**Background**

An integrator of palletizing cells supplies bagging lines for cement, feed and seed. A robot lifts filled sacks off a roller conveyor and drops them on a pallet. The integrator needs a pneumatic bag gripper: a robot tool whose tines pass between the rollers and carry the sack from below. Lines differ, so one gripper must be adjustable on site. About 100 are needed a year.

**Goals**

- Carry a 30 kg sack, with twice its weight as the design load, without piercing it.
- Take sacks up to 680 x 520 x 130 mm, and down to 460 mm wide.
- Open or close within 0.7 s, at up to 600 sacks an hour in two shifts.
- Drop the sack no more than 100 mm.
- Allow the opening over the pallet and the spacing of the tines to be reset with hand tools.
- If air or power fails, keep the sack and start no movement. A fitter must be able to free the closed gripper by hand.
- Report open and closed for each side, and show a status light that can be aimed.

**Constraints**

- Conveyor: rollers at 101.6 mm centres, with 40 mm gaps that are free to 90 mm below the rollers' tops.
- Robot flange: ISO 9409-1-100-6-M8. The gripper weighs at most 35 kg.
- Closed and set for the widest sack: at most 850 mm long, 800 mm wide and 480 mm high from the flange.
- Supply: air at 6 bar through an 8 mm hose, and 24 V DC and signals through one 19-pin M23 lead.
- Indoors, in abrasive dust.

The maker has a general machine shop with grinding, sheet metal, welding and assembly. It buys castings, mouldings, formed and printed plastics, extrusions, heat treatment and coatings from regional suppliers.

The designer's answer:

**What the sack asks of each side**

Twice the weight of 30 kg is 589 N, or 294 N a side. A centred 680 mm sack rests on six tines a side, so each carries 49 N. The outermost tines catch a sack that lies off centre.

The tines must retract without dragging the sack, stay shut without air, and keep their mechanism out of the dust.

**Swing the tines, and keep the hinge high**

Combs that slide outward would need 144 mm of travel a side and linear guides beside the sack, low in the dust, with the sack rubbing along them. I swing each comb about a shaft 177.5 mm above its tines. The tines then fall away from under the sack, and the bearings sit in a closed housing.

The price is depth: the tips dip about 75 mm below the closed tines' tops. That limits the tine, which I make 160 mm long. A 200 mm tine would dip 104 mm and exceed the conveyor's 90 mm. At the 530 mm setting for the widest sack, 242 mm between the tips stays unsupported.

**Hold by geometry**

The loaded part of a tine lies 27 to 171 mm inside the shaft, 99 mm on average. The sack therefore opens a jaw with 294 x 0.099 = 29 N m, or 50 N m if it hangs on the tips. A cylinder working directly on a 30 mm crank would need 50 / 0.030 = 1,670 N, and would hold nothing once vented.

I use a toggle. The piston moves a fork on rollers, and a 37.8 mm link turns a 31.5 mm crank. Closed, the link passes dead centre by 1.5 degrees and the fork stops on the housing. The tip load puts 50 / 0.0298 = 1,680 N in the link, and only 1,680 x sin 1.5° = 44 N on the stop, in the locking direction.

**Two cylinders that pass each other**

A clamp reaches 272 mm from its shaft. For a 460 mm sack the shafts stand about 514 mm apart, and two clamps in line need 544 mm. So each stands 37.5 mm off the middle, in opposite senses.

A round 50 mm bore with 3 mm walls is 56 mm wide before its caps. An oval bore of 62 x 36 mm has nearly the same area, 1,954 mm², and its caps are 45 mm wide. That leaves 30 mm between the cylinders.

At 6 bar the whole piston closes with 1,170 N. The ring round the 16 mm rod opens with 1,050 N. The lever is at least about 25 mm through the swing, so opening has 26 N m. An empty jaw of an estimated 5.7 kg, with its centre about 0.1 m out, asks 5.6 N m. The 80 mm stroke in 0.6 s needs 134 mm/s, set by a needle at each port. A spigot cushions the last 6 mm of opening.

One degree before closing, the link stands 9.6 degrees off square: 1,170 / sin 9.6° = 7.0 kN. Link and fork are 42CrMo4. Pins, rollers and rails are hardened and ground, because they work millions of strokes. PTFE-lined bushes run on the pins, and two 25 x 32 mm needle bearings carry the shaft.

**Combs that a fitter can reset**

Each jaw has a 750 mm octagonal 6063 beam, 30 mm across flats. The flats stop the fingers from turning, and a finger slides once the side cover is off and its cap's two M6 screws are slack. At 6 N m a cap squeezes with about 10 kN. Over half a flat, 4.8 mm, that resists 48 N m. With the sack on the tips and half a pitch off centre, the nearer arm takes up to 4.3 of 7 tines, and its cap sees 294 x 0.186 x 4.3 / 7 = 34 N m.

With the sack half a pitch off centre, the long end of the beam bends with 35 N m. Its section modulus is about 2.5 cm³, so it sees 14 MPa.

A tine is 9.9 mm thick, of hardened 420 stainless. Its weakest section is at the finger's face, round the M6 thread: 49 x 155 / 82 = 93 MPa with the load at the tip. One screw changes it.

**Setting width and opening**

Each side hangs from two T-shaped studs in slots of the 19 mm top plate. It slides from 26 mm inward to 80 mm outward, so the guide plates stand 414 to 626 mm apart.

To set the opening, the fitter first slackens a lock screw behind the housing's side plate by half a turn, with the jaw open. He reaches it from the gripper's end, between the guide plates and above the height of the closed tines, where nothing swings. The rest is done with both jaws closed, since an open one could fall on him once its cylinder is vented. Closed, a jaw is locked and hangs within about 10 degrees of its lowest point. He cuts the current, vents the cylinder, takes out its rear plug and turns a 5 mm key, 150 mm long, in the piston's screw 91 mm inside. The hollow rod screws back along an M8 stud, and the piston meets its cap sooner. The range is 135 down to 5 degrees, in 55 turns. With the plug back in, the jaws are opened and the lock screw is tightened.

**Shapes for a hundred a year**

- The top and mount plates, the housings, the metal caps and the arms are milled. This volume does not carry casting tools, and the housings need precise seats anyway.
- The beam is extruded, since its section is constant. The barrel is sawn from oval tube; 200 barrels use only about 20 m a year, so one delivery lasts for years.
- The hood is ABS, vacuum formed in two halves with 1 degree of draft.
- Brackets, guide plates and side covers are laser cut, and folded where needed. The covers' end caps are printed in PA12.
- The stand-off is welded S235. Its faces, pilot, recess and holes are cut after welding.

The two housing halves share dowels 120 mm apart. If both holes in the lid were round, a scatter of 0.05 mm would jam some lids. The rear hole is therefore a slot that points at the front one.

**Air and signals that fail quietly**

One 5/3 valve with a closed centre drives both jaws. Without current it shuts all ports, so nothing starts to move. If the hose fails while the valve has current, a non-return valve in the manifold's inlet keeps the air in. A button beside the silencers lets it out for service. To free a jaw, the fitter vents the cylinder at its elbows and taps a pin in the housing's nose. The pin pushes the fork back until the link leans 15 degrees. From there a sack's weight would swing the jaw out toward his hand, and the sack would fall. So the manual tells him to prop the sack first, from below and between the two rows of tips, and to strike the pin through a long drift.

A bought cassette with two inductive switches reports each clamp. Valves and M12 junction block sit under the hood, and the M23 plug rises through its hatch. No cable crosses a swinging joint. Sensor leads have loops and cylinder tubes hang in bights, for the width setting.

**Building and servicing it**

The linkage is laid into the housing body, and the lid closes it. Cylinder, sensor cassette, mount plate, risers and jaw follow. Both finished sides are then hung from the top plate, and the controls and hood go on last. A cassette comes out without opening the clamp, but only with the side off the top plate and the front elbow unscrewed. A side cover comes off without its guide plate.

**Check against the brief**

- 30 kg at twice its weight: met by the stresses above, 93 MPa in the tine against over 1,000 for hardened 420, and 14 MPa in the beam against about 170 for 6063-T6; a proof load is to be tested. The tines' tips are rounded, but that they never pierce a sack is to be tested.
- Sack size: met. Guide plates are 765 mm long and open from 414 to 626 mm. The lowest metal over the sack is about 148 mm above the tines.
- 0.7 s: designed for 0.6 s, to be tested.
- 600 sacks an hour in two shifts: wear to be tested.
- Drop of 100 mm: met where both sides of the sack are free, at 75 mm, which leaves 25 mm for the robot's margin. Missed beside a sack already laid: the tips swing out over it, and need up to 130 + 75 = 205 mm. Before release the buyer must be asked whether that drop is allowed there, since a no puts the swinging combs in doubt.
- Resetting: opening met, 5 to 135 degrees. Tine spacing met with one limit: no finger can sit within 16 mm of an arm's centre.
- Loss of power: the toggles keep the sack, met. An open jaw is held only by the air shut in, so its creep is to be tested. It could fall on a fitter who resets the opening, and venting one cylinder drops the other jaw too, since they share their air. So the manual has both jaws closed before a cylinder is vented or its plug comes out. Jaws that cannot be driven shut are first let fall by the vent buttons, with nobody beside or below the gripper. The fitter reaches the buttons from its end, as he does the lock screws.
- Loss of air: the toggles keep the sack, met. An open jaw would sink while the valve is energised if its air could run back into the hose; the non-return valve stops that. The jaw needs 5.6 / 0.025 = 224 N, or 1.3 bar on the ring's 1,750 mm², so the air shut in can lose 4.7 of its 6 bar before the jaw sinks. How long that takes is to be tested. Shut-in air always leaks in the end, so a mechanical catch for the open jaw, which isn't in the model yet, must be worked out before release.
- Release by hand: by the vent buttons and the pin, to be tested.
- Reports: met, by a closed and an open switch in each clamp. Light: met. Its two tilt screws sit in the middle of their slots, so it turns 60 degrees either way once the screws at its ends are slack. At opposite ends of the slots, one would have to come out first.
- Conveyor: met between the rollers. Fingers are 16 mm wide in 40 mm gaps, and the dip is 75 of 90 mm. From full opening, though, the tips pass the rollers' tops about 178 mm outside the shafts, 940 mm apart at the widest sack. The buyer must be asked whether the gaps are free that far out; if not, a smaller opening must be set.
- Robot flange: met, with M8 bolts on a 100 mm circle, an 8 mm dowel and a 63 mm recess. Mass: met, at an estimated 29.7 kg against 35 kg.
- Size: met. It is 765 mm long, about 697 mm wide over the release pins at the widest sack, and 430.5 mm high.
- Air, 24 V and M23 lead: met. The inlet takes the 8 mm hose, and one 19-pin plug brings all signals and the 0.3 A.
- Dust: the clamp housings are closed and their shafts sealed, but the hood has openings; to be tested.

These weak spots remain, and the first two stay open:

- A tine caught on a roller in the last degree meets about 200 N m or more from the toggle, which can bend it or turn its finger on the beam. A lower closing pressure has to be worked out; the model has no regulator for it.
- Half a sack stuck on the tines would ask an estimated 1,140 N at full opening, more than the 1,050 N available. The tines have turned 45 degrees past vertical by then, so it should have slid off. That isn't shown, so the ring must grow from 1,750 to at least 1,140 / 0.6 = 1,900 mm².
- Pushed at the beam, a loosened side cocks on its short studs. The fitter must lift the clamp's head while sliding it.
- The foot screws lie under the flange's rim and need a ball-end driver.

design.py (build123d, millimetres) builds the pieces and their assembly, and ends with product, the parts list, where each made piece names the folder of its shop programs. Its other words: bodies: what moves as one, the first standing still; joins: how the copies of a body hold; joints: a tree, each at 0 in the pose drawn; stops: copies that meet at the end of a range; loops: pins that close a linkage; couples: gears, screws, belts and cables; followers: pushed along until they touch; cables: drawn only; order: each copy with the way it comes from, and how far; show: about six seconds of the product at work; stands: false if it is held, hung or bolted down; mounted: what a wall, door or bench holds; part_of: the larger machine; carries: the load of its use; yearly: how many are made in a year; spec: the ratings, loads, sizes and flows of such a product; drives: what moves each axis; tools: tool points with their payload; tolerances: datums, sizes and fits that matter, by piece. Part 1 of 3:

FILE: design.py
"""Pneumatic bag gripper for sacks of 30 kg: two toggle clamps swing two combs of tines under the sack."""

import functools
import math

from build123d import *


# ---- Layout: x along the beams, y across the sack. Side A lies at +y; side B is the same, turned half a turn.
SHAFT_Z = 192.5                     # jaw shafts over the fingers' feet
JAW_Y = 260                         # width setting: middle to jaw shaft
STAGGER = 37.5                      # clamps stand off the middle, so that the cylinders pass each other
OPENING = 135
FIT = 0.04                          # running and sliding fits, off the shaft
PRESS, PIN_PRESS = 0.04, 0.02       # interference of bushes and bearings in their seats, and of pins
LEAD = 0.5                          # lead-in chamfers
PITCH = {3: 0.5, 4: 0.7, 5: 0.8, 6: 1, 8: 1.25, 10: 1.5}
CORE = {3: 2.5, 4: 3.3, 5: 4.2, 6: 5, 8: 6.8, 10: 8.5}
CLEAR = {3: 3.4, 4: 4.5, 5: 5.5, 6: 6.6, 8: 9, 10: 11}
G14, G14_PITCH, G14_CORE = 13.16, 1.337, 11.8       # ISO 228 G1/4
G18, G18_PITCH = 9.73, 0.907                        # ISO 228 G1/8

# ---- Clamp housing, in the clamp's frame: u from the shaft toward the cylinder, v up, w along the shaft
NOSE_U, STEP_U, LUG_U, LUG_T, BAND_U, REAR_U = -44.5, 33.5, 92.5, 4.5, 108, 126.5
CHIN_V, BROW_V, PEAK_V, TOP_V, BOTTOM_V, LUG_V, REAR_TOP_V, REAR_BOTTOM_V = -26.5, 59, 85, 80, -13, 93, 76, -18
CHIN_R, BROW_R, NECK_R, CORNER_R, HEAD_EDGE = 15, 23, 20, 3.5, 2
NECK_U, PEAK_U, JOWL = 0, 31, ((22, CHIN_V), (STEP_U, -22.5))
HALF_W, HEAD_W, BAND_W, BOSS_D, BOSS_EDGE = 24, 22, 22.5, 46, 0.8
UNDERCUT, UNDERCUT_R = (7, 3.5), 3.2                # where the bottom mounting face meets the head
NOTCH_V, NOTCH_W = 80, 7            # notch in the head's peak
ROD_V = 27.5
MOUNT_U, MOUNT_PITCH, MOUNT_W, MOUNT_TAP, DOWEL_D, DOWEL_L = 63, 32, 15, 11, 8, 16
SIDE_M8 = [(u, v) for u in (40.5, 85.5) for v in (5, 50)]
SIDE_M10, SIDE_DOWELS, SIDE_DEPTH = [(55.5, 10), (100.5, 60)], [(55.5, 60), (100.5, 10)], 7.5
DIMPLE_AT, DIMPLE, DIMPLE_DEPTH = (79, 33.5), (26, 12), 3
TICK_FROM, TICK_TO, TICK_LONG, TICK_STEP, TICK_W, TICK_DEPTH = 26, 33, 35, 5, 1, 0.3
SEAM_U, SEAM_V, SEAM_R = -10, 36, 3
CASE_SCREWS, CASE_SEAT_W, CASE_TAP = [(-22, 51), (-22, -19.5), (116, -12), (15, 50)], 16, 16
DISC_D, LABEL_T = 24, 0.5           # a disc hides the fourth screw
WINDOW_U, WINDOW_D = 121, 7         # way to the lock screw while the jaw is open
SIDE_PLATE, SIDE_PLATE_AT, SIDE_PLATE_T = (17, 60), (117.5, 28), 1.5
SIDE_PLATE_SCREWS, SIDE_PLATE_TAP = [(122, 51), (112.5, 5)], 5.5
CASE_DOWELS, CASE_DOWEL_D, CASE_DOWEL_L = [(-5, 50), (100, -8)], 6, 16
CASE_DOWEL_DEPTH = CASE_DOWEL_L / 2 + 0.5
DOWEL_SLOT_B, DOWEL_SLOT_TRAVEL = CASE_DOWEL_D + FIT, 1                         # the front dowel locates the lid; the rear one clocks it by a slot
CAVITY_W, CAVITY_R, CASE_POST_R = 10, 4.5, 4.5
BEARING_D, JOURNAL_D, BEARING_L, SHIM_D, SHIM_T = 32, 25, 12, 35, 1
SHAFT_GLAND, LIP_D = (26.6, 1.3), 25.4                                          # an O-ring behind each bearing
SENSOR_U, SENSOR_L, SENSOR_SCREW, SENSOR_TAP, SENSOR_TAB_T = 104, 14, (116, 12), 9, 3
SOCKET_W, SOCKET_V, SOCKET_L, M12_D = -14.5, 85, 15, 14
PIGTAIL_L, SENSOR_PLUG_L, LEAD_SOCKET_L, M12_THREAD_L, LEAD_D, LEAD_GRIP = 65, 42, 40, 8, 5, 22
SHEATH_U, SHEATH_MOUTH_U, SHEATH_V, SHEATH_W, BLADE_PLAY = 22.5, 101, 72, 5, 0.2    # the cassette's blade lifts in this slot and leaves by the rear
BAND_LABEL, BAND_LABEL_AT = (16, 45, 1.5), (117.5, 30)

# ---- Toggle linkage
CRANK, CRANK_DROP = 31.5, 19        # closed, the crank points so many degrees below the nose
LOCK_ANGLE = 1.5                    # the stop lies so far past dead centre; the link is drawn as far short of it


def crank_eye(opening):
    turn = math.radians(opening - CRANK_DROP)
    return -CRANK * math.cos(turn), CRANK * math.sin(turn)


def toggle_pin_u(opening):
    u, v = crank_eye(opening)
    return u + math.sqrt(LINK**2 - (ROD_V - v) ** 2)


EYE = crank_eye(0)
LINK = (ROD_V - EYE[1]) / math.cos(math.radians(LOCK_ANGLE))
PIN_U, PIN_OPEN_U = toggle_pin_u(0), toggle_pin_u(OPENING)
PIN_LOCKED_U = 2 * EYE[0] - PIN_U
STROKE, LOCKED = PIN_OPEN_U - PIN_U, PIN_LOCKED_U - PIN_U
DEAD_CENTRE = math.degrees((LINK - ROD_V + EYE[1]) / EYE[0])        # the jaw's angle there, a hair past closed
PIN_D, LINK_R, LINK_T, LINK_SLOT = 8, 7, 8, 8.2
BUSH_D = 10                         # H7 seat of a wrapped bush; pressed in, its bore closes to PIN_D, and the pins are ground FIT under that
HUB_R, EYE_R, CRANK_W, CRANK_RELIEF_R, SLOT_LEAN, SLOT_FLOOR = 14, 6.5, 8.9, 5.5, 43, 14
SHOULDER_W, SHAFT_W, SQUARE, SQUARE_CORNER, CENTRE_D, CENTRE_DEPTH = 24.5, 36.5, 19, 2.5, 3, 4
ROLLER_D, ROLLER_T, TRACK, TRACK_W = 14, 6, 14.1, 16.3
RAIL_L, RAIL_T, RAIL_B, RAIL_FLOOR = 90, 3, 9, 19.1                 # hardened rails: the upper ones bear when the link pushes, the lower when it pulls
RAIL_U = (PIN_LOCKED_U + PIN_OPEN_U) / 2
RAILS = [(RAIL_U, ROD_V + s * (TRACK + RAIL_T) / 2) for s in (1, -1)]
FORK_R, FORK_NOSE, FORK_CORNER, FORK_W, FORK_L, FORK_SLOT_L, FORK_TAP = 7, 10.5, 1, 9.8, 62, 8.5, 16
FLAG_L, FLAG_H, SWITCH_B, SWITCH_H, SWITCH_GAP, BLADE_H = 5, 13, 6, 3, 1.5, 4
SWITCH_U = (28.5, 122)              # closed: over the fork's flag; open: over the lock block's, whatever the setting
SWITCH_V = ROD_V + FLAG_H + SWITCH_GAP
CAVITY_NOSE = PIN_LOCKED_U - FORK_NOSE
CAVITY = [(CAVITY_NOSE, -19.5), (11, -19.5), (30, 7), (52, 17), (135, 17), (135, 54), (20, 54), (20, 42.5), (CAVITY_NOSE, 42.5)]
# Pushed home, the release pin leans the link 15 degrees, twice its friction angle
RELEASE_D, RELEASE_PLAY, RELEASE_TRAVEL, RELEASE_FLOAT, RELEASE_HEAD, RELEASE_DIMPLE = 6, 0.06, 10.5, 0.2, (8, 1.5), (4, 1)
TEE_H, TEE_T, TEE_BEVEL = 5, 2, 1.5                 # its inner end spans the fork; the cavity's walls keep it level, and its bevel clears the crank
NOSE_SLOT = (TEE_H + 1, TEE_T + RELEASE_FLOAT)      # across the fork's nose, so that the fork stops on the wall beside the T

# ---- Setting of the opening: the hollow rod screws back along a stud, so that the piston meets the rear cap sooner
STUD_BOLT, STUD_BOLT_L, STUD_BOLT_IN = 8, 110, 14
NUT_AF, NUT_HEAD, NUT_NECK_D, NUT_NECK, NUT_GROOVE, NUT_RELIEF, NUT_THREAD_L = 16, 3, 13.5, 9, (11, 4), (10.5, 2), 12
BLOCK_T, BLOCK_FOOT, LOCK_SCREW = NUT_NECK - 0.2, 9, (3, 4)

# ---- Flat cylinder: an oval with the area of a 50 mm bore
BORE_H, BORE_W, BARREL_WALL, BARREL_SEEN = 62, 36, 3, 99
CAP_W, CAP_H, CAP_R, FRONT_CAP_L, REAR_CAP_L = 45, 73, 3, 24.5, 22
BARREL_U = REAR_U + FRONT_CAP_L
REAR_CAP_U = BARREL_U + BARREL_SEEN
TIES, TIE_RECESS, TIE_RECESS_R, TIE_TAP = [(x, y) for x in (-17.5, 17.5) for y in (-31, 31)], 8, 5.5, 12
TIE_L, TIE_IN, TIE_THREAD, TIE_NUT = 153, 10, 12, (8.5, 9.5)
FRONT_PORT, REAR_PORT, PORT_TAP, PORT_DEPTH = 12, 11, 9.5, 15
RIB_SLOT, RIB_DEPTH = (4.5, 24.5, 18, 5), 2.5                                   # x, y, length, width
WEB_X, WEB_Y, WEB_HUB_R, WEB_R, WEB_DEPTH = (9.5, 20.5), (1.5, 16), 14.5, 2.2, 6    # pockets beside the cross rib
PLUG_D, PLUG_PITCH, PLUG_L, PLUG_HEAD, PLUG_SEAT = 16, 1.5, 7, (24, 3), 25
PLUG_CORD, PLUG_GLAND = 2, (21, 1.55)                                           # an O-ring under the plug's head
SOCKET, SOCKET_PLAY, CAP_CORD, CAP_GLAND, CAP_GROOVE = 1.5, 0.2, 1.5, 1.15, 2   # each end of the barrel presses on a ring
RELIEF_INSET, RELIEF_DEPTH, DUCT_Y, DUCT_D = 3, 1, 24, 4                        # air reaches the piston at its stop
# Cushion: 6 mm before the open stop the spigot shuts the rear port off, and the trapped air leaves by the orifice alone
CUSHION_D, CUSHION_L, CUSHION_NOSE, CUSHION_FLOOR, CUSHION_SINK = 18, 9.5, 1, 3.5, 11
CUSHION_BORE, CUSHION_GROOVE, CUSHION_GROOVE_Z, CUSHION_DUCT_Z, ORIFICE_Y, ORIFICE_D = (20, 12.5), (24, 3), 4, 10, 16, 0.7
CAP_DOWELS, CAP_DOWEL_D, CAP_DOWEL_L = [(-13, -22), (13, -22)], 4, 10
PISTON_L, PISTON_PLAY, PISTON_CORD, PISTON_GLAND, PISTON_GROOVE = 18, 0.3, 3, 2.5, 4
ROD_D, ROD_THREAD, ROD_PITCH, ROD_TAP, ROD_BORE_L, ROD_END_TAP = 16, 12, 1, 14, 88, 14.5
SEAT_D, SEAT_L, SEAT_GLAND = 10, PISTON_L + 0.1, (12.4, 2)
ROD_BUSH, ROD_GLAND = (22, 12), (20, 3.3)
BARREL_L = BARREL_SEEN + 2 * SOCKET
PISTON_U = REAR_CAP_U + SOCKET - PISTON_L - STROKE
ROD_U = PIN_U + FORK_L + NUT_HEAD + NUT_NECK
ROD_L = PISTON_U - ROD_U
TYPE_LABEL, TYPE_LABEL_U, RATING_LABEL, RATING_LABEL_U = (50, 22, 3), BARREL_U + 41, (70, 25, 1), BARREL_U + 53
WARNING_L, WARNING_ARC, WARNING_U, BARREL_R = 55, 40, BARREL_U + 48, BORE_W / 2 + BARREL_WALL
ELBOW_H, ELBOW_REACH, FITTING_D, TUBE_D = 23, 20, 12.5, 6
NEEDLE_KNOB, VENT_BUTTON = (9, 8, 13), (5, 10, 9)   # diameter, from and to over the spout; diameter, place on the spout and height

# ---- Width slides
MOUNT_L, MOUNT_B, MOUNT_T, MOUNT_R, RISER_SCREW_PITCH = 180, 52, 12, 7, 30
RISER_U, RISER_L, RISER_B, RISER_H, RISER_FLAT, RISER_TIP, RISER_CORNER = 38.5, 130, 19, 26, 50, 18, 2
RISER_TAP, RISER_WEB, RISER_BORE = 15.5, 9, 17
STUD_U, STUD_PITCH, STUD_PLAY, STUD_TONGUE = 129, 50, 0.2, 8
STUD_T = 15                         # it ends flush with its screws
SLOT_X, SLOT_Y, SLOT_B, RECESS_B, RECESS_DEPTH = 77.5, (80, 236), 12, 25, 8

# ---- Top plate
PLATE_Z = SHAFT_Z + TOP_V + MOUNT_T + RISER_H
PLATE_B, PLATE_L, PLATE_T, PLATE_R, BAY_B, BAY_Y, BAY_R = 280, 510, 19, 10, 110, 85, 12
DECK_Z = PLATE_Z + PLATE_T
PLATE_BORE, PLATE_PCD = 75, 112
OPTION_HOLES = [(x, y) for x in (-109, 109) for y in (-200, -133, 133, 200)]
BLOCK_HOLES, SPARE_HOLES = [(-97, -152.5), (-97, -118.5)], [(-100, 105), (-115, 118)]
LEAD_HOLE, LEAD_HOLE_D = (80, -30), 10              # for the light's lead
EDGE_Z, EDGE_TAP, END_SCREW_X, SIDE_SCREW_Y, PICKER_PITCH = 9, 11, 113, 77, 35

# ---- Stand-off. Its flange has the bolts and dowel of ISO 9409-1-100-6-M8, and a 63 H7 recess for the wrist's centring ring
STAND_H, FOOT_B, FOOT_T, FOOT_CORNER, PILOT_H = 101, 110, 10, 8, 3
POST_D, POST_WALL, POST_SEAT, POST_PLAY = 63.5, 5, 2, 0.3
POST_BORE = POST_D - 2 * POST_WALL
FLANGE_D, FLANGE_T, FLANGE_BORE, FLANGE_RECESS, FLANGE_PCD, FLANGE_HOLES = 125, 10, 63, 5, 100, 12
FOOT_DOWEL = (46, 19)               # it clocks the foot on the top plate
POST_L = STAND_H - FOOT_T - FLANGE_T + 2 * POST_SEAT

# ---- Hood, from the top plate's underside
HOOD_WALL, HOOD_HEM, HOOD_SHOULDER, HOOD_TOP, HOOD_SLOPE, HOOD_R, HOOD_EDGE, HOOD_SEAM = 3, -5, 54, 119, 48, 10, 8, 0.8
HOOD_DRAFT = math.radians(1)        # skirt and niches lean in
DISH_Z, DISH_FLOOR_R, DISH_TOP_R, DISH_HOLE, DISH_EDGE = 93, 93, 107, 144, 5
NICHE_X, NICHE_B, NICHE_R, NICHE_EDGE, NICHE_WINDOW, NICHE_WINDOW_Z = 131, 101, 6, 4, (55, 25), 45.5
HEM_NOTCH_B, HEM_NOTCH_Z = 200, 1                   # the risers slide out under it
HATCH = [(-74, -230), (-74, -110), (-115, -75), (-126, -75), (-126, -198), (-113, -198), (-113, -230)]
HATCH_R = 5.5
ADHESIVE = 0.18                     # under the large labels, on the formed skin
LARGE_LABEL, SMALL_LABEL, LABEL_UP, SMALL_LABEL_AT = (152, 40), (45, 20), 24, (-200, 22.5)

# ---- Jaw: y outward from the shaft, z down from it
ARM_T, ARM_B, ARM_LEG, ARM_HEAD, ARM_L, ARM_GAP, ARM_R, ARM_NOTCH_R = 15, 44, 22, 26, 126, 0.1, 4.5, 2.5
ARM_SCREW, ARM_TAP, ARM_PLATE = 15.5, 12.5, (42, 15, 5)
ARM_X = [STAGGER + s * (SHOULDER_W + ARM_T / 2) for s in (-1, 1)]
BEAM_L, BEAM_AF, BEAM_R, BEAM_DROP, BEAM_GROOVE = 750, 30, 3.5, 91, (4, 2)
BEAM_BORE = 16
CLIP_L, CLIP_B, CLIP_H, CLIP_CORNER, CLIP_SCREW, CLIP_SEAT, CLIP_POCKET, CLIP_HOLE = 50, 16, 23, 2, 19.5, 13, 11, 5
FINGERS, FINGER_PITCH, FINGER_B, FINGER_L, FINGER_TOP, TINE_UP = 8, 101.6, 16, 130, 28.5, 15
FINGER_X = [(i - (FINGERS - 1) / 2) * FINGER_PITCH for i in range(FINGERS)]
TINE_Z = FINGER_TOP - FINGER_L + TINE_UP
TINE_D, TINE_L, TINE_SEAT, TINE_TAPER, TINE_TIP_D, TINE_TIP_R, TINE_TAP = 10, 160, 5, 16, 6.5, 2.5, 14.5
TINE_FLAT_AT, TINE_FLAT_L, TINE_AF, TINE_PLAY = 33, 10, 8, 0.1
KEY_D, KEY_L, KEY_SLOT = 3, 4, (3.2, 1.7)           # a pin clocks the tine by a slot in its root
LOCK_WASHER = (6.1, 9.9, 1.6)                       # DIN 7980
GUIDE_L, GUIDE_H, GUIDE_T, GUIDE_R, GUIDE_DROP, GUIDE_SCREW = 765, 100, 5, 10, 92, 28.5
GUIDE_HOLES, GUIDE_HOLE_D, SINK_D = (-302.5, -202.5, -102.5, 202.5, 302.5), 40, 13.5
GUIDE_RELIEF, GUIDE_RELIEF_AT = (12, 2), (STAGGER, 34.5)    # in its back, for the release pin's head at full opening
COVER_L, COVER_T, COVER_H, COVER_IN, COVER_OUT, COVER_R, COVER_LIP_Y, COVER_LIP, COVER_LIP_R = 757, 2, 65, -21.5, 43, 5, 6.5, 9, 2
COVER_NOTCHES, COVER_NOTCH_Y, COVER_NOTCH_R = [(-250, 80), (STAGGER, 84), (250, 80)], 3, 1
HEAD_NOTCH_B, HEAD_NOTCH_Y = 48, 29.5               # the clamp's head dips into it at full opening
END_T = (COVER_L - BEAM_L) / 2
LIP_NOTCH = (10, 14)                # in the end caps, round the cover's lip: breadth at its top and foot
END_PLAY, END_SOCKET, END_WALL, END_SCREW = 0.4, 10.5, 3, 5.25     # socket on the beam's end
END_SLANT, END_SEAT, END_ROOM = 32, 19, 5.4         # its screw slants up from below, between the guide plate and the cover's lip

# ---- Status light
LIGHT_X, LIGHT_DROP, LIGHT_L, LIGHT_D, LIGHT_FLAT, LIGHT_END, LENS = 113.5, 18, 210, 26, 9.5, 16, (13, 170, 1)
BRACKET_B, BRACKET_T, BRACKET_FOOT, BRACKET_R, BRACKET_SCREW = 24, 2, 18, 2, (7, 12.5)
TILT_R, TILT_ARC = 8, 60
LIGHT_HOLES = [(LIGHT_X + s * BRACKET_SCREW[0], t * (LIGHT_L / 2 + BRACKET_SCREW[1])) for s in (-1, 1) for t in (-1, 1)]

# ---- Controls under the hood
SPACER, SHELF_X, SHELF_Y, SHELF_T, SHELF_R = (20, 90, 8), (-55, 120), (-215, -115), 4, 5
SHELF_SCREWS = [(x, y) for x, y in OPTION_HOLES if x > 0 > y]
SPACER_AT = (SHELF_SCREWS[0][0], (SHELF_SCREWS[0][1] + SHELF_SCREWS[1][1]) / 2)
MANIFOLD_AT, MANIFOLD, MANIFOLD_EAR, MANIFOLD_EAR_T = (10, -154), (100, 56, 28), 54, 6
SHELF_TAPS = [(MANIFOLD_AT[0] + x, MANIFOLD_AT[1]) for x in (-MANIFOLD_EAR, -22, MANIFOLD_EAR)]
STATIONS, OUTLET_Z, INLET, EXHAUSTS, DSUB_X, VALVE = (-36, -20, -4, 12), (7, 21), (36, 14), (-20, 20), 36, (14, 70, 22)
VENT_X = 40                         # lets out the air that the inlet's non-return valve keeps
OUTLETS = [(x, z) for x in STATIONS for z in OUTLET_Z]
MANIFOLD_Z = DECK_Z + SPACER[2] + SHELF_T
BLOCK_AT, BLOCK, BLOCK_SEAT, M23_Y, M23_D = (-112, -178), (40, 134, 20), 12, 33, 25
BLOCK_PORTS = [(x, y) for x in (10, -10) for y in (5, -14, -33, -52)]
PLUG_H, PLUG_REACH = 20, 26
LEAD_CLIP_AT, LEAD_CLIP_EYE, LEAD_CLIP_T = SPARE_HOLES[0], (-9, 3.7), 2.4
UNIONS, UNION_Z, UNION_L, UNION_LEG = [(3, 138), (-27, 138)], PLATE_Z - 13, 40, 6.5

LOW, HIGH = (Align.CENTER, Align.CENTER, Align.MIN), (Align.CENTER, Align.CENTER, Align.MAX)


# ---- Features that many pieces share
def on(normal, points):
    """Places on a face that looks along normal."""
    return Locations(*[Plane(p, z_dir=normal) for p in points])


def level(z, points):
    return [(x, y, z) for x, y in points]


def circle_of(pcd, count, start=0):
    return [(pcd / 2 * math.cos(a), pcd / 2 * math.sin(a)) for a in (math.radians(start + 360 * i / count) for i in range(count))]


def bore(d, depth, lead=0):
    """A hole from the face inward, with its lead-in."""
    Cylinder(d / 2, depth, align=HIGH, mode=Mode.SUBTRACT)
    if lead:
        Cone(d / 2, d / 2 + lead, lead, align=HIGH, mode=Mode.SUBTRACT)


def drilled_depth(size, depth):
    return depth + 2 * PITCH[size]


def tap(size, depth, lead=0):
    """A blind coarse thread, and its core hole beyond."""
    bore(size, depth, lead)
    bore(CORE[size], drilled_depth(size, depth))


def rounded(corners):
    """A sketch through corners (x, y) or (x, y, radius)."""
    with BuildSketch() as sketch:
        with BuildLine():
            Polyline(*[c[:2] for c in corners], close=True)
        make_face()
        for x, y, radius in (c for c in corners if len(c) == 3):
            fillet(sketch.vertices().sort_by_distance((x, y, 0))[0], radius)
    face = sketch.face()
    return Sketch([face if face.normal_at().Z > 0 else -face])


def oval(inset=0):
    """The cylinder's bore, made smaller all round by inset."""
    with BuildSketch() as sketch:
        SlotOverall(BORE_H - 2 * inset, BORE_W - 2 * inset, rotation=90)
    return sketch.sketch


def octagon(across=BEAM_AF):
    with BuildSketch() as sketch:
        RegularPolygon(across / 2, 8, major_radius=False, rotation=22.5)
        fillet(sketch.vertices(), BEAM_R)
    return sketch.sketch


def turned(corners):
    """A round piece about z, from its half section (radius, z)."""
    with BuildPart() as piece:
        revolve(Plane.XZ * rounded(corners), Axis.Z)
    return piece.part


def ring(inside, outside, length, lead=0):
    with BuildPart() as piece:
        Cylinder(outside / 2, length, align=LOW)
        if inside:
            Hole(inside / 2)
        if lead:
            chamfer(piece.edges().filter_by(GeomType.CIRCLE), lead)
    return piece.part


# ---- Top plate and stand-off
def top_plate_outline():
    x, y, bay = PLATE_B / 2, PLATE_L / 2, BAY_B / 2
    end = [(x, y, PLATE_R), (bay, y, PLATE_R), (bay, BAY_Y, BAY_R), (-bay, BAY_Y, BAY_R), (-bay, y, PLATE_R), (-x, y, PLATE_R)]
    return rounded(end + [(-a, -b, r) for a, b, r in end])


def width_slots(breadth):
    with BuildSketch() as sketch:
        with GridLocations(2 * SLOT_X, sum(SLOT_Y), 2, 2):
            SlotCenterToCenter(SLOT_Y[1] - SLOT_Y[0], breadth, rotation=90)
    return sketch.sketch


def hood_screws(side):
    """Mouth and outward direction of the four screws of one hood half."""
    return [((s * END_SCREW_X, side * PLATE_L / 2, EDGE_Z), (0, side, 0)) for s in (-1, 1)] + \
           [((s * PLATE_B / 2, side * SIDE_SCREW_Y, EDGE_Z), (s, 0, 0)) for s in (-1, 1)]


def edge_holes():
    picker = [((s * PLATE_B / 2, i * PICKER_PITCH, EDGE_Z), (s, 0, 0)) for s in (-1, 1) for i in (-1, 0, 1)]
    return hood_screws(-1) + hood_screws(1) + picker


def make_top_plate():
    with BuildPart() as plate:
        extrude(top_plate_outline(), PLATE_T)
        extrude(width_slots(SLOT_B), PLATE_T, mode=Mode.SUBTRACT)
        extrude(Pos(Z=PLATE_T) * width_slots(RECESS_B), -RECESS_DEPTH, mode=Mode.SUBTRACT)
        with Locations((0, 0, PLATE_T)):
            bore(PLATE_BORE, PLATE_T, LEAD)
        for d, points in ((10, circle_of(PLATE_PCD, 8)), (6, OPTION_HOLES), (4, BLOCK_HOLES + SPARE_HOLES + LIGHT_HOLES), (LEAD_HOLE_D, [LEAD_HOLE])):
            with Locations(*level(PLATE_T, points)):
                bore(d, PLATE_T)
        with Locations((*FOOT_DOWEL, PLATE_T)):
            bore(DOWEL_D - PIN_PRESS, DOWEL_L / 2 + 0.5, LEAD)
        with Locations(*[Plane(p, z_dir=n) for p, n in edge_holes()]):
            tap(6, EDGE_TAP)
    return plate.part


def foot_outline():
    with BuildSketch() as sketch:
        Rectangle(FOOT_B, FOOT_B)
        chamfer(sketch.vertices(), FOOT_CORNER)
    return sketch.sketch


def make_stand_off_foot():
    with BuildPart() as foot:
        extrude(foot_outline(), FOOT_T)
        Cylinder((PLATE_BORE - FIT) / 2, PILOT_H, align=HIGH)       # pilot in the top plate
        chamfer(foot.edges().sort_by(Axis.Z)[0], LEAD)
        with Locations((0, 0, FOOT_T)):
            bore(POST_D + POST_PLAY, POST_SEAT)
            bore(POST_BORE, FOOT_T + PILOT_H)
        with Locations(*level(FOOT_T, circle_of(PLATE_PCD, 4, 45))):
            bore(CLEAR[10], FOOT_T)
        with on((0, 0, -1), [(*FOOT_DOWEL, 0)]):
            bore(DOWEL_D, FOOT_T, LEAD)
    return foot.part


def make_stand_off_tube():
    return ring(POST_BORE, POST_D, POST_L)


def flange_holes():
    """The bolt holes, and two dowel holes: the wrist's one dowel takes the gripper either way round."""
    holes = circle_of(FLANGE_PCD, FLANGE_HOLES)
    dowels = holes[::FLANGE_HOLES // 2]
    return [p for p in holes if p not in dowels], dowels


def make_stand_off_flange():
    bolts, dowels = flange_holes()
    with BuildPart() as flange:
        Cylinder(FLANGE_D / 2, FLANGE_T, align=LOW)
        chamfer(flange.edges().filter_by(GeomType.CIRCLE), LEAD)
        with Locations((0, 0, FLANGE_T)):
            bore(FLANGE_BORE, FLANGE_RECESS, LEAD)
            bore(POST_BORE, FLANGE_T)
        with on((0, 0, -1), [(0, 0, 0)]):
            bore(POST_D + POST_PLAY, POST_SEAT)
        for d, points in ((CLEAR[8], bolts), (DOWEL_D, dowels)):
            with Locations(*level(FLANGE_T, points)):
                bore(d, FLANGE_T)
    return flange.part


# ---- Hood
HOOD_LEAN = math.atan2(HOOD_SLOPE, HOOD_TOP - HOOD_SHOULDER)


def skirt_out(z):
    """How far the skirt's outer face stands off the top plate's edge."""
    return HOOD_WALL + (PLATE_T - z) * math.tan(HOOD_DRAFT)


@functools.cache
def hood_body(inset):
    """Both halves as one solid; with inset, the room inside."""
    hem, shoulder, top = HOOD_HEM - 2 * inset, HOOD_SHOULDER - inset * math.tan((HOOD_LEAN + HOOD_DRAFT) / 2), HOOD_TOP - inset
    flare = (DISH_TOP_R - DISH_FLOOR_R) / (HOOD_TOP - DISH_Z)
    floor_r, floor_z, rise = DISH_FLOOR_R + inset * (math.hypot(1, flare) - flare), DISH_Z - inset, 40
    with BuildPart() as body:
        for z, out in ((hem, skirt_out(hem)), (shoulder, skirt_out(shoulder)), (top, skirt_out(shoulder) - (top - shoulder) * math.tan(HOOD_LEAN))):
            with BuildSketch(Plane.XY.offset(z)):
                RectangleRounded(PLATE_B + 2 * (out - inset), PLATE_L + 2 * (out - inset), HOOD_R - inset)
        loft(ruled=True)
        fillet([e for e in body.edges().filter_by_position(Axis.Z, shoulder - 0.1, top + 0.1) if e.bounding_box().size.Z < 0.1], HOOD_EDGE - inset)
        dish = [(0, floor_z), (floor_r, floor_z, DISH_EDGE + inset), (floor_r + flare * rise, floor_z + rise), (0, floor_z + rise)]
        revolve(Plane.XZ * rounded(dish), Axis.Z, mode=Mode.SUBTRACT)
        fillet([e for e in body.edges(Select.NEW) if e.center().Z > DISH_Z + DISH_EDGE], DISH_EDGE - inset)
        with BuildSketch(Plane.XY.offset(hem)):
            with GridLocations(2 * NICHE_X + 40, 0, 2, 1):
                grow = inset + HOOD_WALL - skirt_out(hem)
                RectangleRounded(40 + 2 * grow, NICHE_B + 2 * grow, NICHE_R + grow)
        extrude(amount=HOOD_TOP, taper=-math.degrees(HOOD_DRAFT), mode=Mode.SUBTRACT)
        fillet([e for e in body.edges(Select.NEW) if e.center().Z > hem + 0.1], NICHE_EDGE - inset)
    return body.part


def hatch_outline():
    return rounded([(x, y, HATCH_R) for x, y in HATCH])


def hood_half(side):
    with BuildPart() as hood:
        add(hood_body(0))
        add(hood_body(HOOD_WALL), mode=Mode.SUBTRACT)
        split(bisect_by=Plane((0, side * HOOD_SEAM / 2, 0), z_dir=(0, side, 0)))
        with Locations((0, 0, HOOD_TOP)):
            bore(DISH_HOLE, HOOD_TOP)
        with Locations((0, 0, PLATE_T)):                            # the niches stand on the top plate
            Box(PLATE_B, NICHE_B + 8 * HOOD_WALL, 2 * PLATE_T, align=HIGH, mode=Mode.SUBTRACT)
        with Locations((0, 0, HEM_NOTCH_Z)):
            Box(HEM_NOTCH_B, 2 * PLATE_L, PLATE_T, align=HIGH, mode=Mode.SUBTRACT)
        with BuildSketch(Plane.YZ):
            with Locations((0, NICHE_WINDOW_Z)):
                SlotOverall(*NICHE_WINDOW)
        extrude(amount=PLATE_B, both=True, mode=Mode.SUBTRACT)
        with Locations(*[Plane(p, z_dir=n) for p, n in hood_screws(side)]):
            Hole(CLEAR[6] / 2, 2 * HOOD_WALL)
    return hood.part


def make_rear_hood():
    return hood_half(1)


def make_front_hood():
    with BuildPart() as hood:
        add(hood_half(-1))
        extrude(Pos(Z=HOOD_SHOULDER) * hatch_outline(), HOOD_TOP, mode=Mode.SUBTRACT)      # over the junction block
    return hood.part


def label(length, breadth):
    with BuildPart() as film:
        with BuildSketch():
            SlotOverall(length, breadth)
        extrude(amount=LABEL_T)
    return film.part


def make_large_label():
    return label(*LARGE_LABEL)


def make_small_label():
    return label(*SMALL_LABEL)


def square_label(length, breadth, corner):
    with BuildPart() as film:
        with BuildSketch():
            RectangleRounded(length, breadth, corner)
        extrude(amount=LABEL_T)
    return film.part


def make_type_label():
    return square_label(*TYPE_LABEL)


def make_rating_label():
    return square_label(*RATING_LABEL)


def make_band_label():
    return square_label(*BAND_LABEL)


def make_warning_label():
    """It lies round the barrel's crown, whose axis is x."""
    with BuildPart() as film:
        with BuildSketch(Plane.XZ):
            with Locations((0, BARREL_R)):
                Rectangle(WARNING_L, LABEL_T, align=(Align.CENTER, Align.MIN))
        revolve(axis=Axis.X, revolution_arc=WARNING_ARC)
    return film.part


def make_screw_disc():
    return ring(0, DISC_D, LABEL_T)


# ---- Width slides
def stud_outline(breadth):
    with BuildSketch() as sketch:
        SlotCenterToCenter(STUD_PITCH, breadth)
    return sketch.sketch


STUD_HOLES = [(s * STUD_PITCH / 2, 0) for s in (-1, 1)]
STUD_FLANGE_B, STUD_TONGUE_B = RECESS_B - STUD_PLAY, SLOT_B - STUD_PLAY


def make_slide_stud():
    """A T-nut with two threads; z = 0 bears on the recess."""
    with BuildPart() as stud:
        extrude(stud_outline(STUD_FLANGE_B), STUD_T)
        extrude(stud_outline(STUD_TONGUE_B), -STUD_TONGUE)
        with Locations(*level(STUD_T, STUD_HOLES)):
            bore(10, STUD_T + STUD_TONGUE)
    return stud.part


RISER_TAPS = [(MOUNT_U + s * RISER_SCREW_PITCH / 2, 0) for s in (-1, 1)]
RISER_HOLES = [(STUD_U + x, 0) for x, _ in STUD_HOLES]


def riser_plan():
    with BuildSketch() as sketch:
        with Locations((RISER_U + RISER_L / 2, 0)):
            Rectangle(RISER_L, RISER_B)
        chamfer(sketch.vertices(), RISER_CORNER)
    return sketch.sketch


def make_riser():
    """x is the clamp's u; z = 0 lies under the top plate."""
    end = RISER_U + RISER_L
    with BuildPart() as riser:
        extrude(riser_plan(), -RISER_H)
        with BuildSketch(Plane.XZ):
            Polygon((RISER_U + RISER_FLAT, -RISER_H), (end, -RISER_H), (end, -RISER_TIP), align=None)
        extrude(amount=RISER_B, both=True, mode=Mode.SUBTRACT)
        with on((0, 0, -1), level(-RISER_H, RISER_TAPS)):
            tap(10, RISER_TAP)
        with on((0, 0, -1), level(-RISER_H, RISER_HOLES)):
            bore(RISER_BORE, RISER_H - RISER_WEB)
            bore(CLEAR[10], RISER_H)
    return riser.part


def clamp_holes(x):
    return [(x + a * MOUNT_W, b * MOUNT_PITCH / 2) for a in (-1, 1) for b in (-1, 1)]


def clamp_dowels(x):
    return [(x + a * MOUNT_W, 0) for a in (-1, 1)]


MOUNT_ENDS = [(a * SLOT_X, b * RISER_SCREW_PITCH / 2) for a in (-1, 1) for b in (-1, 1)]
MOUNT_HOLES, MOUNT_DOWELS = clamp_holes(-STAGGER) + clamp_holes(STAGGER), clamp_dowels(-STAGGER) + clamp_dowels(STAGGER)
MOUNT_DOWEL_DEPTH = DOWEL_L / 2 + 0.5


def mount_outline():
    with BuildSketch() as sketch:
        RectangleRounded(MOUNT_L, MOUNT_B, MOUNT_R)
    return sketch.sketch


def make_mount_plate():
    """It takes the clamp on either side of its middle."""
    with BuildPart() as plate:
        extrude(mount_outline(), MOUNT_T)
        for d, points in ((CLEAR[10], MOUNT_ENDS), (CLEAR[8], MOUNT_HOLES)):
            with Locations(*level(MOUNT_T, points)):
                bore(d, MOUNT_T)
        with on((0, 0, -1), level(0, MOUNT_DOWELS)):
            bore(DOWEL_D - PIN_PRESS, MOUNT_DOWEL_DEPTH, LEAD)
    return plate.part


# ---- Clamp housing
def head_corners():
    return [(PEAK_U, PEAK_V), (NECK_U, BROW_V, NECK_R), (NOSE_U, BROW_V, BROW_R), (NOSE_U, CHIN_V, CHIN_R), *JOWL]


def housing_outline():
    u, v = STEP_U + UNDERCUT[0], BOTTOM_V + UNDERCUT[1]
    return rounded(head_corners() + [
        (STEP_U, v, UNDERCUT_R), (u, v, UNDERCUT_R), (u, BOTTOM_V), (LUG_U, BOTTOM_V, CORNER_R), (LUG_U, REAR_BOTTOM_V), (REAR_U, REAR_BOTTOM_V),
        (REAR_U, REAR_TOP_V), (LUG_U + LUG_T, REAR_TOP_V, CORNER_R), (LUG_U + LUG_T, LUG_V), (LUG_U, LUG_V),
        (LUG_U, TOP_V, CORNER_R), (STEP_U, TOP_V, CORNER_R), (STEP_U, PEAK_V)])


def head_outline():
    return rounded(head_corners() + [(STEP_U, PEAK_V)])


def cavity_outline():
    """Room for crank, link and fork, with a post for one case screw."""
    with BuildSketch() as sketch:
        add(rounded([(*c, CAVITY_R) if c[0] < REAR_U else c for c in CAVITY]))
        with Locations(CASE_SCREWS[1]):
            Circle(CASE_POST_R, mode=Mode.SUBTRACT)
        fillet(sketch.vertices().sort_by_distance((*CASE_SCREWS[1], 0))[:2], CAVITY_R)
    return sketch.sketch


def sheath_outline():
    """The slot over the cassette's blade; the cassette's neck shuts its mouth."""
    beyond = REAR_U + 2 * CAVITY_R
    return rounded([(SHEATH_U, SWITCH_V), (beyond, SWITCH_V), (beyond, LUG_V), (SHEATH_MOUTH_U, LUG_V), (SHEATH_MOUTH_U, SHEATH_V),
                    (SHEATH_U, SHEATH_V, CAVITY_R)])


def track_outline():
    with BuildSketch() as sketch:
        with Locations((RAIL_U, ROD_V)):
            RectangleRounded(PIN_OPEN_U - PIN_LOCKED_U + ROLLER_D + 1, TRACK + 2 * RAIL_T, CAVITY_R)
    return sketch.sketch


def dimple_outline():
    with BuildSketch() as sketch:
        with Locations(DIMPLE_AT):
            SlotOverall(*DIMPLE, rotation=90)
    return sketch.sketch


def seam_line():
    with BuildLine() as line:
        FilletPolyline((SEAM_U, BROW_V + 2), (SEAM_U, SEAM_V), (NOSE_U - 2, SEAM_V), radius=SEAM_R)
    return line.wire()


def ticks():
    """Angle from the nose, and outer radius, of each tick of the opening scale."""
    return [(a, TICK_TO if a % 45 else TICK_LONG) for a in range(0, OPENING + 1, TICK_STEP)]


def mount_holes(v):
    """Two threads and a dowel hole in the top or bottom of one half."""
    return [(MOUNT_U + s * MOUNT_PITCH / 2, v, MOUNT_W) for s in (-1, 1)], [(MOUNT_U, v, MOUNT_W)]


REAR_TAPS = [(REAR_U, ROD_V + y, x) for x, y in TIES if x > 0]
REAR_DOWELS = [(REAR_U, ROD_V + y, x) for x, y in CAP_DOWELS if x > 0]


@functools.cache
def housing_half():
    """What body and lid share; z = 0 is the face on which they meet."""
    with BuildPart() as half:
        extrude(head_outline(), HEAD_W)
        fillet([e for e in half.edges().group_by(Axis.Z)[-1] if e.center().X < STEP_U - 0.1], HEAD_EDGE)
        Cylinder(BOSS_D / 2, HALF_W, align=LOW)
        chamfer(half.edges().sort_by(Axis.Z)[-1], BOSS_EDGE)
        for start, end, width in ((STEP_U, BAND_U, HALF_W), (BAND_U, REAR_U, BAND_W)):
            with BuildSketch():
                add(housing_outline())
                with Locations((start, 0)):
                    Rectangle(end - start, 4 * LUG_V, align=(Align.MIN, Align.CENTER), mode=Mode.INTERSECT)
            extrude(amount=width)
        with Locations((STEP_U + CORNER_R, NOTCH_V, 0)):
            Box(STEP_U, PEAK_V, NOTCH_W, align=(Align.MAX, Align.MIN, Align.MIN), mode=Mode.SUBTRACT)
        # inside
        extrude(cavity_outline(), CAVITY_W, mode=Mode.SUBTRACT)
        extrude(sheath_outline(), SHEATH_W, mode=Mode.SUBTRACT)
        extrude(track_outline(), TRACK_W, mode=Mode.SUBTRACT)
        with BuildSketch():
            with Locations(*RAILS):
                SlotCenterToCenter(RAIL_L, RAIL_T)
        extrude(amount=RAIL_FLOOR, mode=Mode.SUBTRACT)
        with on((0, 0, -1), [(0, 0, CAVITY_W)]):
            bore(BEARING_D - PRESS, BEARING_L, LEAD)
            bore(SHAFT_GLAND[0], BEARING_L + SHAFT_GLAND[1])
            bore(LIP_D, HALF_W)
        with on((-1, 0, 0), [(NOSE_U, ROD_V, 0)]):
            bore(RELEASE_D, CAVITY_NOSE - NOSE_U)
        # outside: the mounting patterns, the dimple, the scale
        for size, points in ((8, SIDE_M8), (10, SIDE_M10)):
            with Locations(*level(HALF_W, points)):
                tap(size, SIDE_DEPTH, LEAD)
        with Locations(*level(HALF_W, SIDE_DOWELS)):
            bore(DOWEL_D, SIDE_DEPTH + 1, LEAD)
        extrude(Pos(Z=HALF_W) * dimple_outline(), -DIMPLE_DEPTH, mode=Mode.SUBTRACT)
        with BuildSketch(Plane.XY.offset(HEAD_W)):
            for angle, reach in ticks():
                with PolarLocations((TICK_FROM + reach) / 2, 1, 180 - angle):
                    SlotCenterToCenter(reach - TICK_FROM, TICK_W)
            SlotArc(seam_line(), TICK_W)
        extrude(amount=-TICK_DEPTH, mode=Mode.SUBTRACT)
        for v, way in ((TOP_V, 1), (BOTTOM_V, -1)):
            threads, dowels = mount_holes(v)
            with on((0, way, 0), threads):
                tap(8, MOUNT_TAP, LEAD)
            with on((0, way, 0), dowels):
                bore(DOWEL_D, DOWEL_L / 2 + 0.5, LEAD)
        with on((1, 0, 0), REAR_TAPS):
            tap(5, TIE_TAP)
        with on((1, 0, 0), REAR_DOWELS):
            bore(CAP_DOWEL_D, CAP_DOWEL_L / 2 + 0.5)
    return half.part


def make_clamp_body():
    with BuildPart() as body:
        add(housing_half())
        with on((0, 0, -1), level(0, CASE_DOWELS)):
            bore(CASE_DOWEL_D - PIN_PRESS, CASE_DOWEL_DEPTH, LEAD)
        with on((0, 0, -1), level(0, CASE_SCREWS)):
            tap(5, CASE_TAP)
        with on((0, 1, 0), [(SENSOR_SCREW[0], REAR_TOP_V, SENSOR_SCREW[1])]):
            tap(4, SENSOR_TAP)
    return body.part


CASE_BORE = 9
DOWEL_SLOT = Plane(CASE_DOWELS[1], x_dir=Vector(CASE_DOWELS[1]) - Vector(CASE_DOWELS[0]), z_dir=(0, 0, 1)).location


def dowel_slot_outline(margin=0):
    """The lid's slot for the rear dowel; it points at the front one."""
    with BuildSketch() as sketch:
        with Locations(DOWEL_SLOT):
            SlotCenterToCenter(DOWEL_SLOT_TRAVEL, DOWEL_SLOT_B + 2 * margin)
    return sketch.sketch


def make_clamp_lid():
    with BuildPart() as lid:
        add(mirror(housing_half(), Plane.XY, mode=Mode.PRIVATE))
        with Locations(CASE_DOWELS[0]):
            bore(CASE_DOWEL_D, CASE_DOWEL_DEPTH, LEAD)
        extrude(dowel_slot_outline(), -CASE_DOWEL_DEPTH, mode=Mode.SUBTRACT)
        extrude(dowel_slot_outline(LEAD), -LEAD, taper=45, mode=Mode.SUBTRACT)
        with on((0, 0, -1), level(-HALF_W, CASE_SCREWS)):
            bore(CASE_BORE, HALF_W - CASE_SEAT_W)
            bore(CLEAR[5], HALF_W)
        with on((0, 0, -1), [(*CASE_SCREWS[-1], -HEAD_W)]):
            bore(DISC_D + 0.5, LABEL_T)
        with on((0, 0, -1), [(WINDOW_U, ROD_V, -BAND_W)]):
            bore(WINDOW_D, BAND_W)
        with on((0, 0, -1), level(-BAND_W, SIDE_PLATE_SCREWS)):
            tap(3, SIDE_PLATE_TAP)
    return lid.part


def make_side_plate():
    with BuildPart() as plate:
        with BuildSketch():
            with Locations(SIDE_PLATE_AT):
                RectangleRounded(*SIDE_PLATE, 1.5)
            with Locations(*SIDE_PLATE_SCREWS):
                Circle(CLEAR[3] / 2, mode=Mode.SUBTRACT)
        extrude(amount=SIDE_PLATE_T)
    return plate.part


# ---- Toggle linkage
def crank_outline():
    """Closed; its lower flank is relieved round the case screw's post."""
    lean = math.asin((HUB_R - EYE_R) / CRANK)
    hub, eye = ((x - r * math.sin(lean), r * math.cos(lean)) for x, r in ((0, HUB_R), (-CRANK, EYE_R)))
    with BuildSketch() as sketch:
        with BuildLine():
            ThreePointArc((hub[0], -hub[1]), (HUB_R, 0), hub)
            Line(hub, eye)
            ThreePointArc(eye, (-CRANK - EYE_R, 0), (eye[0], -eye[1]))
            Line((eye[0], -eye[1]), (hub[0], -hub[1]))
        make_face()
        with Locations(Vector(CASE_SCREWS[1]).rotate(Axis.Z, -CRANK_DROP)):
            Circle(CRANK_RELIEF_R, mode=Mode.SUBTRACT)
    return Rot(Z=CRANK_DROP) * sketch.sketch


def square_outline():
    with BuildSketch() as sketch:
        Rectangle(SQUARE - FIT, SQUARE - FIT)
        chamfer(sketch.vertices(), SQUARE_CORNER)
    return sketch.sketch


SLOT_WAY, CRANK_BORE = 180 + CRANK_DROP - SLOT_LEAN, PIN_D - FIT - PIN_PRESS


def make_crankshaft():
    """Output shaft and crank in one, drawn closed."""
    with BuildPart() as shaft:
        extrude(square_outline(), SHAFT_W, both=True)
        ends = shaft.edges().group_by(Axis.Z)
        chamfer(ends[0] + ends[-1], LEAD)
        add(Pos(Z=-SHOULDER_W) * ring(0, JOURNAL_D - FIT, 2 * SHOULDER_W, LEAD))
        extrude(crank_outline(), CRANK_W, both=True)
        with Locations(Rot(Z=SLOT_WAY) * Pos(SLOT_FLOOR, 0)):                       # slot for the link
            Box(2 * CRANK, 4 * CRANK, LINK_SLOT, align=(Align.MIN, Align.CENTER, Align.CENTER), mode=Mode.SUBTRACT)
        with Locations((*EYE, CRANK_W)):
            bore(CRANK_BORE, 2 * CRANK_W, LEAD)
        for way in (-1, 1):
            with on((0, 0, way), [(0, 0, way * SHAFT_W)]):
                bore(CENTRE_D, CENTRE_DEPTH)
            with Locations((0, 0, way * SHAFT_W)):                                  # pointer to the scale
                Box(SQUARE, TICK_W, 2 * TICK_DEPTH, align=(Align.MAX, Align.CENTER, Align.CENTER), mode=Mode.SUBTRACT)
    return shaft.part


LINK_EYES = [(0, 0), (LINK, 0)]


def link_outline():
    with BuildSketch() as sketch:
        with Locations((LINK / 2, 0)):
            SlotCenterToCenter(LINK, 2 * LINK_R)
    return sketch.sketch


def make_link():
    with BuildPart() as link:
        extrude(link_outline(), LINK_T / 2, both=True)
        with Locations(*level(LINK_T / 2, LINK_EYES)):
            bore(BUSH_D, LINK_T, LEAD)
    return link.part

def fork_outline():
    flag = FORK_L - FLAG_L
    return rounded([(-FORK_NOSE, -FORK_R, FORK_CORNER), (FORK_L, -FORK_R), (FORK_L, FLAG_H), (flag, FLAG_H), (flag, FORK_R, CORNER_R),
                    (-FORK_NOSE, FORK_R, FORK_CORNER)])


def make_fork():
    """Its flat nose stops on the housing, past dead centre; the flag on top then lies under the closed switch."""
    with BuildPart() as fork:
        extrude(fork_outline(), FORK_W, both=True)
        with Locations((FORK_SLOT_L, 0)):
            Box(4 * FORK_R, 4 * FORK_R, LINK_SLOT, align=(Align.MAX, Align.CENTER, Align.CENTER), mode=Mode.SUBTRACT)
        with Locations((-FORK_NOSE, 0)):
            Box(2 * NOSE_SLOT[1], NOSE_SLOT[0], 4 * FORK_W, mode=Mode.SUBTRACT)
        with Locations((0, 0, FORK_W)):
            bore(PIN_D, 2 * FORK_W, LEAD)
        with on((1, 0, 0), [(FORK_L, 0, 0)]):
            tap(STUD_BOLT, FORK_TAP)
    return fork.part


def make_rail():
    with BuildPart() as rail:
        Box(RAIL_L, RAIL_T - FIT, RAIL_B)
    return rail.part


TOGGLE_PIN_L, CRANK_PIN_L = 2 * (CAVITY_W + ROLLER_T), 2 * CRANK_W


def make_crank_pin():
    return ring(0, PIN_D - FIT, CRANK_PIN_L, LEAD)


def make_toggle_pin():
    return ring(0, PIN_D - FIT, TOGGLE_PIN_L, LEAD)


def make_roller():
    return ring(BUSH_D, ROLLER_D, ROLLER_T, 0.3)


RELEASE_NECK = CAVITY_NOSE + NOSE_SLOT[1] - NOSE_U + RELEASE_TRAVEL
RELEASE_L = RELEASE_NECK + RELEASE_HEAD[1]


def tee_outline():
    with BuildSketch() as sketch:
        Rectangle(2 * FORK_W, TEE_H)
    return sketch.sketch


def make_release_pin():
    """Its T bears at z = 0 on both cheeks of the fork. The closing fork pushes it out; a tap on its head breaks the toggle."""
    stem, head = (RELEASE_D - RELEASE_PLAY) / 2, RELEASE_HEAD[0] / 2
    with BuildPart() as pin:
        extrude(tee_outline(), TEE_T)
        chamfer(pin.edges().filter_by(Axis.X).group_by(Axis.Z)[0], TEE_BEVEL)
        add(turned([(0, TEE_T), (stem, TEE_T), (stem, RELEASE_NECK), (head, RELEASE_NECK), (head, RELEASE_L - LEAD), (head - LEAD, RELEASE_L),
                    (0, RELEASE_L)]))
        with Locations((0, 0, RELEASE_L)):
            bore(*RELEASE_DIMPLE)
    return pin.part


# ---- Cylinder: z along the rod, y up
ROD_END = ROD_L + SEAT_L


def make_rod():
    """z = 0 is its open end. The seat is longer than the piston, so the rod can turn in it."""
    rod, seat = (ROD_D - FIT) / 2, (SEAT_D - FIT) / 2
    with BuildPart() as piece:
        add(turned([(0, 0), (rod - LEAD, 0), (rod, LEAD), (rod, ROD_L - LEAD), (rod - LEAD, ROD_L), (seat, ROD_L),
                    (seat, ROD_END - LEAD), (seat - LEAD, ROD_END), (0, ROD_END)]))
        with on((0, 0, -1), [(0, 0, 0)]):
            bore(ROD_THREAD, ROD_TAP)
            bore(ROD_THREAD - ROD_PITCH, ROD_BORE_L)
        with Locations((0, 0, ROD_END)):
            tap(6, ROD_END_TAP)
    return piece.part


def make_rod_nut():
    """z = 0 bears on the rod's end. The lock screw bites in the groove of its neck."""
    neck, groove, relief, thread = (d / 2 for d in (NUT_NECK_D - FIT, NUT_GROOVE[0], NUT_RELIEF[0], ROD_THREAD))
    front, back = ((s * NUT_GROOVE[1] - NUT_NECK) / 2 for s in (-1, 1))
    with BuildPart() as nut:
        add(turned([(0, -NUT_NECK), (neck, -NUT_NECK), (neck, front), (groove, front), (groove, back), (neck, back), (neck, 0), (relief, 0),
                    (relief, NUT_RELIEF[1]), (thread, NUT_RELIEF[1]), (thread, NUT_THREAD_L - LEAD), (thread - LEAD, NUT_THREAD_L), (0, NUT_THREAD_L)]))
        extrude(Pos(Z=-NUT_NECK) * hexagon(NUT_AF), -NUT_HEAD)
        Hole(STUD_BOLT / 2)
    return nut.part


def block_outline():
    return rounded([(-FORK_W, -BLOCK_FOOT, 1), (FORK_W, -BLOCK_FOOT, 1), (FORK_W, FLAG_H, 1), (-FORK_W, FLAG_H, 1)])


def make_lock_block():
    """The cavity's walls keep it from turning; its top is the flag of the open switch."""
    with BuildPart() as block:
        extrude(block_outline(), BLOCK_T / 2, both=True)
        with Locations((0, 0, BLOCK_T / 2)):
            bore(NUT_NECK_D, BLOCK_T, LEAD)
        with on((1, 0, 0), [(FORK_W, 0, 0)]):
            bore(LOCK_SCREW[0], FORK_W)
    return block.part


def make_piston():
    land = (PISTON_L - PISTON_GROOVE) / 2
    with BuildPart() as piston:
        extrude(oval(PISTON_PLAY), PISTON_L)
        ends = piston.edges().group_by(Axis.Z)
        chamfer(ends[0] + ends[-1], LEAD)
        extrude(Pos(Z=land) * (oval(-1) - oval(PISTON_GLAND)), PISTON_GROOVE, mode=Mode.SUBTRACT)
        with Locations((0, 0, PISTON_L)):
            bore(*SEAT_GLAND)
            bore(SEAT_D, PISTON_L)
    return piston.part


def make_cushion_spigot():
    """z = 0 is screwed against the rod's end, and keeps the piston on its seat."""
    r = CUSHION_D / 2
    with BuildPart() as spigot:
        add(turned([(0, 0), (r, 0), (r, CUSHION_L - CUSHION_NOSE), (r - LEAD, CUSHION_L), (0, CUSHION_L)]))
        with Locations((0, 0, CUSHION_L)):
            bore(CUSHION_SINK, CUSHION_L - CUSHION_FLOOR)
            bore(CLEAR[6], CUSHION_L)
    return spigot.part


def make_barrel():
    with BuildPart() as barrel:
        extrude(oval(-BARREL_WALL) - oval(), BARREL_L)
        chamfer([e for face in barrel.faces().filter_by(Axis.Z) for e in face.inner_wires()[0].edges()], LEAD)
    return barrel.part


def make_tie_rod():
    return ring(0, 5, TIE_L, LEAD)


def cap_outline():
    with BuildSketch() as sketch:
        RectangleRounded(CAP_W, CAP_H, CAP_R)
    return sketch.sketch


SOCKET_OUT = BARREL_WALL + SOCKET_PLAY


def end_cap(length, port, way):
    """z = 0 is the face toward the barrel, which lies along way; port is measured from that face."""
    with BuildPart() as cap:
        extrude(cap_outline(), -way * length)
        extrude(oval(-SOCKET_OUT), -way * SOCKET, mode=Mode.SUBTRACT)
        extrude(oval(-SOCKET_OUT) - oval(CAP_GROOVE - SOCKET_OUT), -way * (SOCKET + CAP_GLAND), mode=Mode.SUBTRACT)
        extrude(oval(RELIEF_INSET), -way * (SOCKET + RELIEF_DEPTH), mode=Mode.SUBTRACT)
        with on((0, 0, way), level(0, TIES)):
            bore(CLEAR[5], length)
        with on((0, 1, 0), [(0, CAP_H / 2, -way * port)]):          # G1/4 port
            bore(G14, PORT_TAP)
            bore(G14_CORE, PORT_DEPTH)
    return cap.part


def make_front_cap():
    with BuildPart() as cap:
        add(end_cap(FRONT_CAP_L, FRONT_PORT, 1))
        with Locations((0, DUCT_Y, 0)):
            bore(DUCT_D, FRONT_PORT)
        with on((0, 0, -1), [(0, 0, -FRONT_CAP_L)]):
            bore(ROD_BUSH[0] - PRESS, ROD_BUSH[1], LEAD)
            bore(ROD_GLAND[0], ROD_BUSH[1] + ROD_GLAND[1])
            bore(ROD_D + 0.5, FRONT_CAP_L)
        with on((0, 0, -1), level(-FRONT_CAP_L, CAP_DOWELS)):
            bore(CAP_DOWEL_D - PIN_PRESS, CAP_DOWEL_L / 2 + 0.5)
    return cap.part


def rib_pockets():
    x, y, length, breadth = RIB_SLOT
    with BuildSketch() as sketch:
        with GridLocations(2 * x, 2 * y, 2, 2):
            SlotOverall(length, breadth, rotation=90)
    return sketch.sketch


def web_pockets():
    with BuildSketch() as sketch:
        with GridLocations(sum(WEB_X), sum(WEB_Y), 2, 2):
            Rectangle(WEB_X[1] - WEB_X[0], WEB_Y[1] - WEB_Y[0])
        Circle(WEB_HUB_R, mode=Mode.SUBTRACT)
        fillet(sketch.vertices(), WEB_R)
    return sketch.sketch


def tie_recesses():
    with BuildSketch() as sketch:
        for x, y in TIES:
            with Locations((x + math.copysign(TIE_RECESS_R, x), y + math.copysign(TIE_RECESS_R, y))):
                RectangleRounded(4 * TIE_RECESS_R, 4 * TIE_RECESS_R, TIE_RECESS_R)
    return sketch.sketch


def make_rear_cap():
    with BuildPart() as cap:
        add(end_cap(REAR_CAP_L, REAR_PORT, -1))
        extrude(Pos(Z=REAR_CAP_L) * rib_pockets(), -RIB_DEPTH, mode=Mode.SUBTRACT)
        extrude(Pos(Z=REAR_CAP_L) * web_pockets(), -WEB_DEPTH, mode=Mode.SUBTRACT)
        extrude(Pos(Z=REAR_CAP_L) * tie_recesses(), -TIE_RECESS, mode=Mode.SUBTRACT)
        with Locations((0, 0, REAR_CAP_L)):
            bore(PLUG_SEAT, PLUG_HEAD[1])
            bore(PLUG_GLAND[0], PLUG_HEAD[1] + PLUG_GLAND[1])
            bore(PLUG_D, REAR_CAP_L)
        # the cushion: a bore with a groove for its seal, the port's duct into it, and the orifice into that duct
        with on((0, 0, -1), [(0, 0, 0)]):
            bore(*CUSHION_BORE)
        with on((0, 0, -1), [(0, 0, CUSHION_GROOVE_Z)]):
            bore(*CUSHION_GROOVE)
        with on((0, 1, 0), [(0, CAP_H / 2, CUSHION_DUCT_Z)]):
            bore(DUCT_D, CAP_H / 2)
        with on((0, 0, -1), [(0, ORIFICE_Y, 0)]):
            bore(ORIFICE_D, CUSHION_DUCT_Z)
    return cap.part


# ---- Jaw
SQUARE_HALF = (SQUARE - FIT) / 2
ARM_TOP = SQUARE_HALF - ARM_GAP
ARM_TAPS = [(s * ARM_SCREW, ARM_TOP, 0) for s in (-1, 1)]
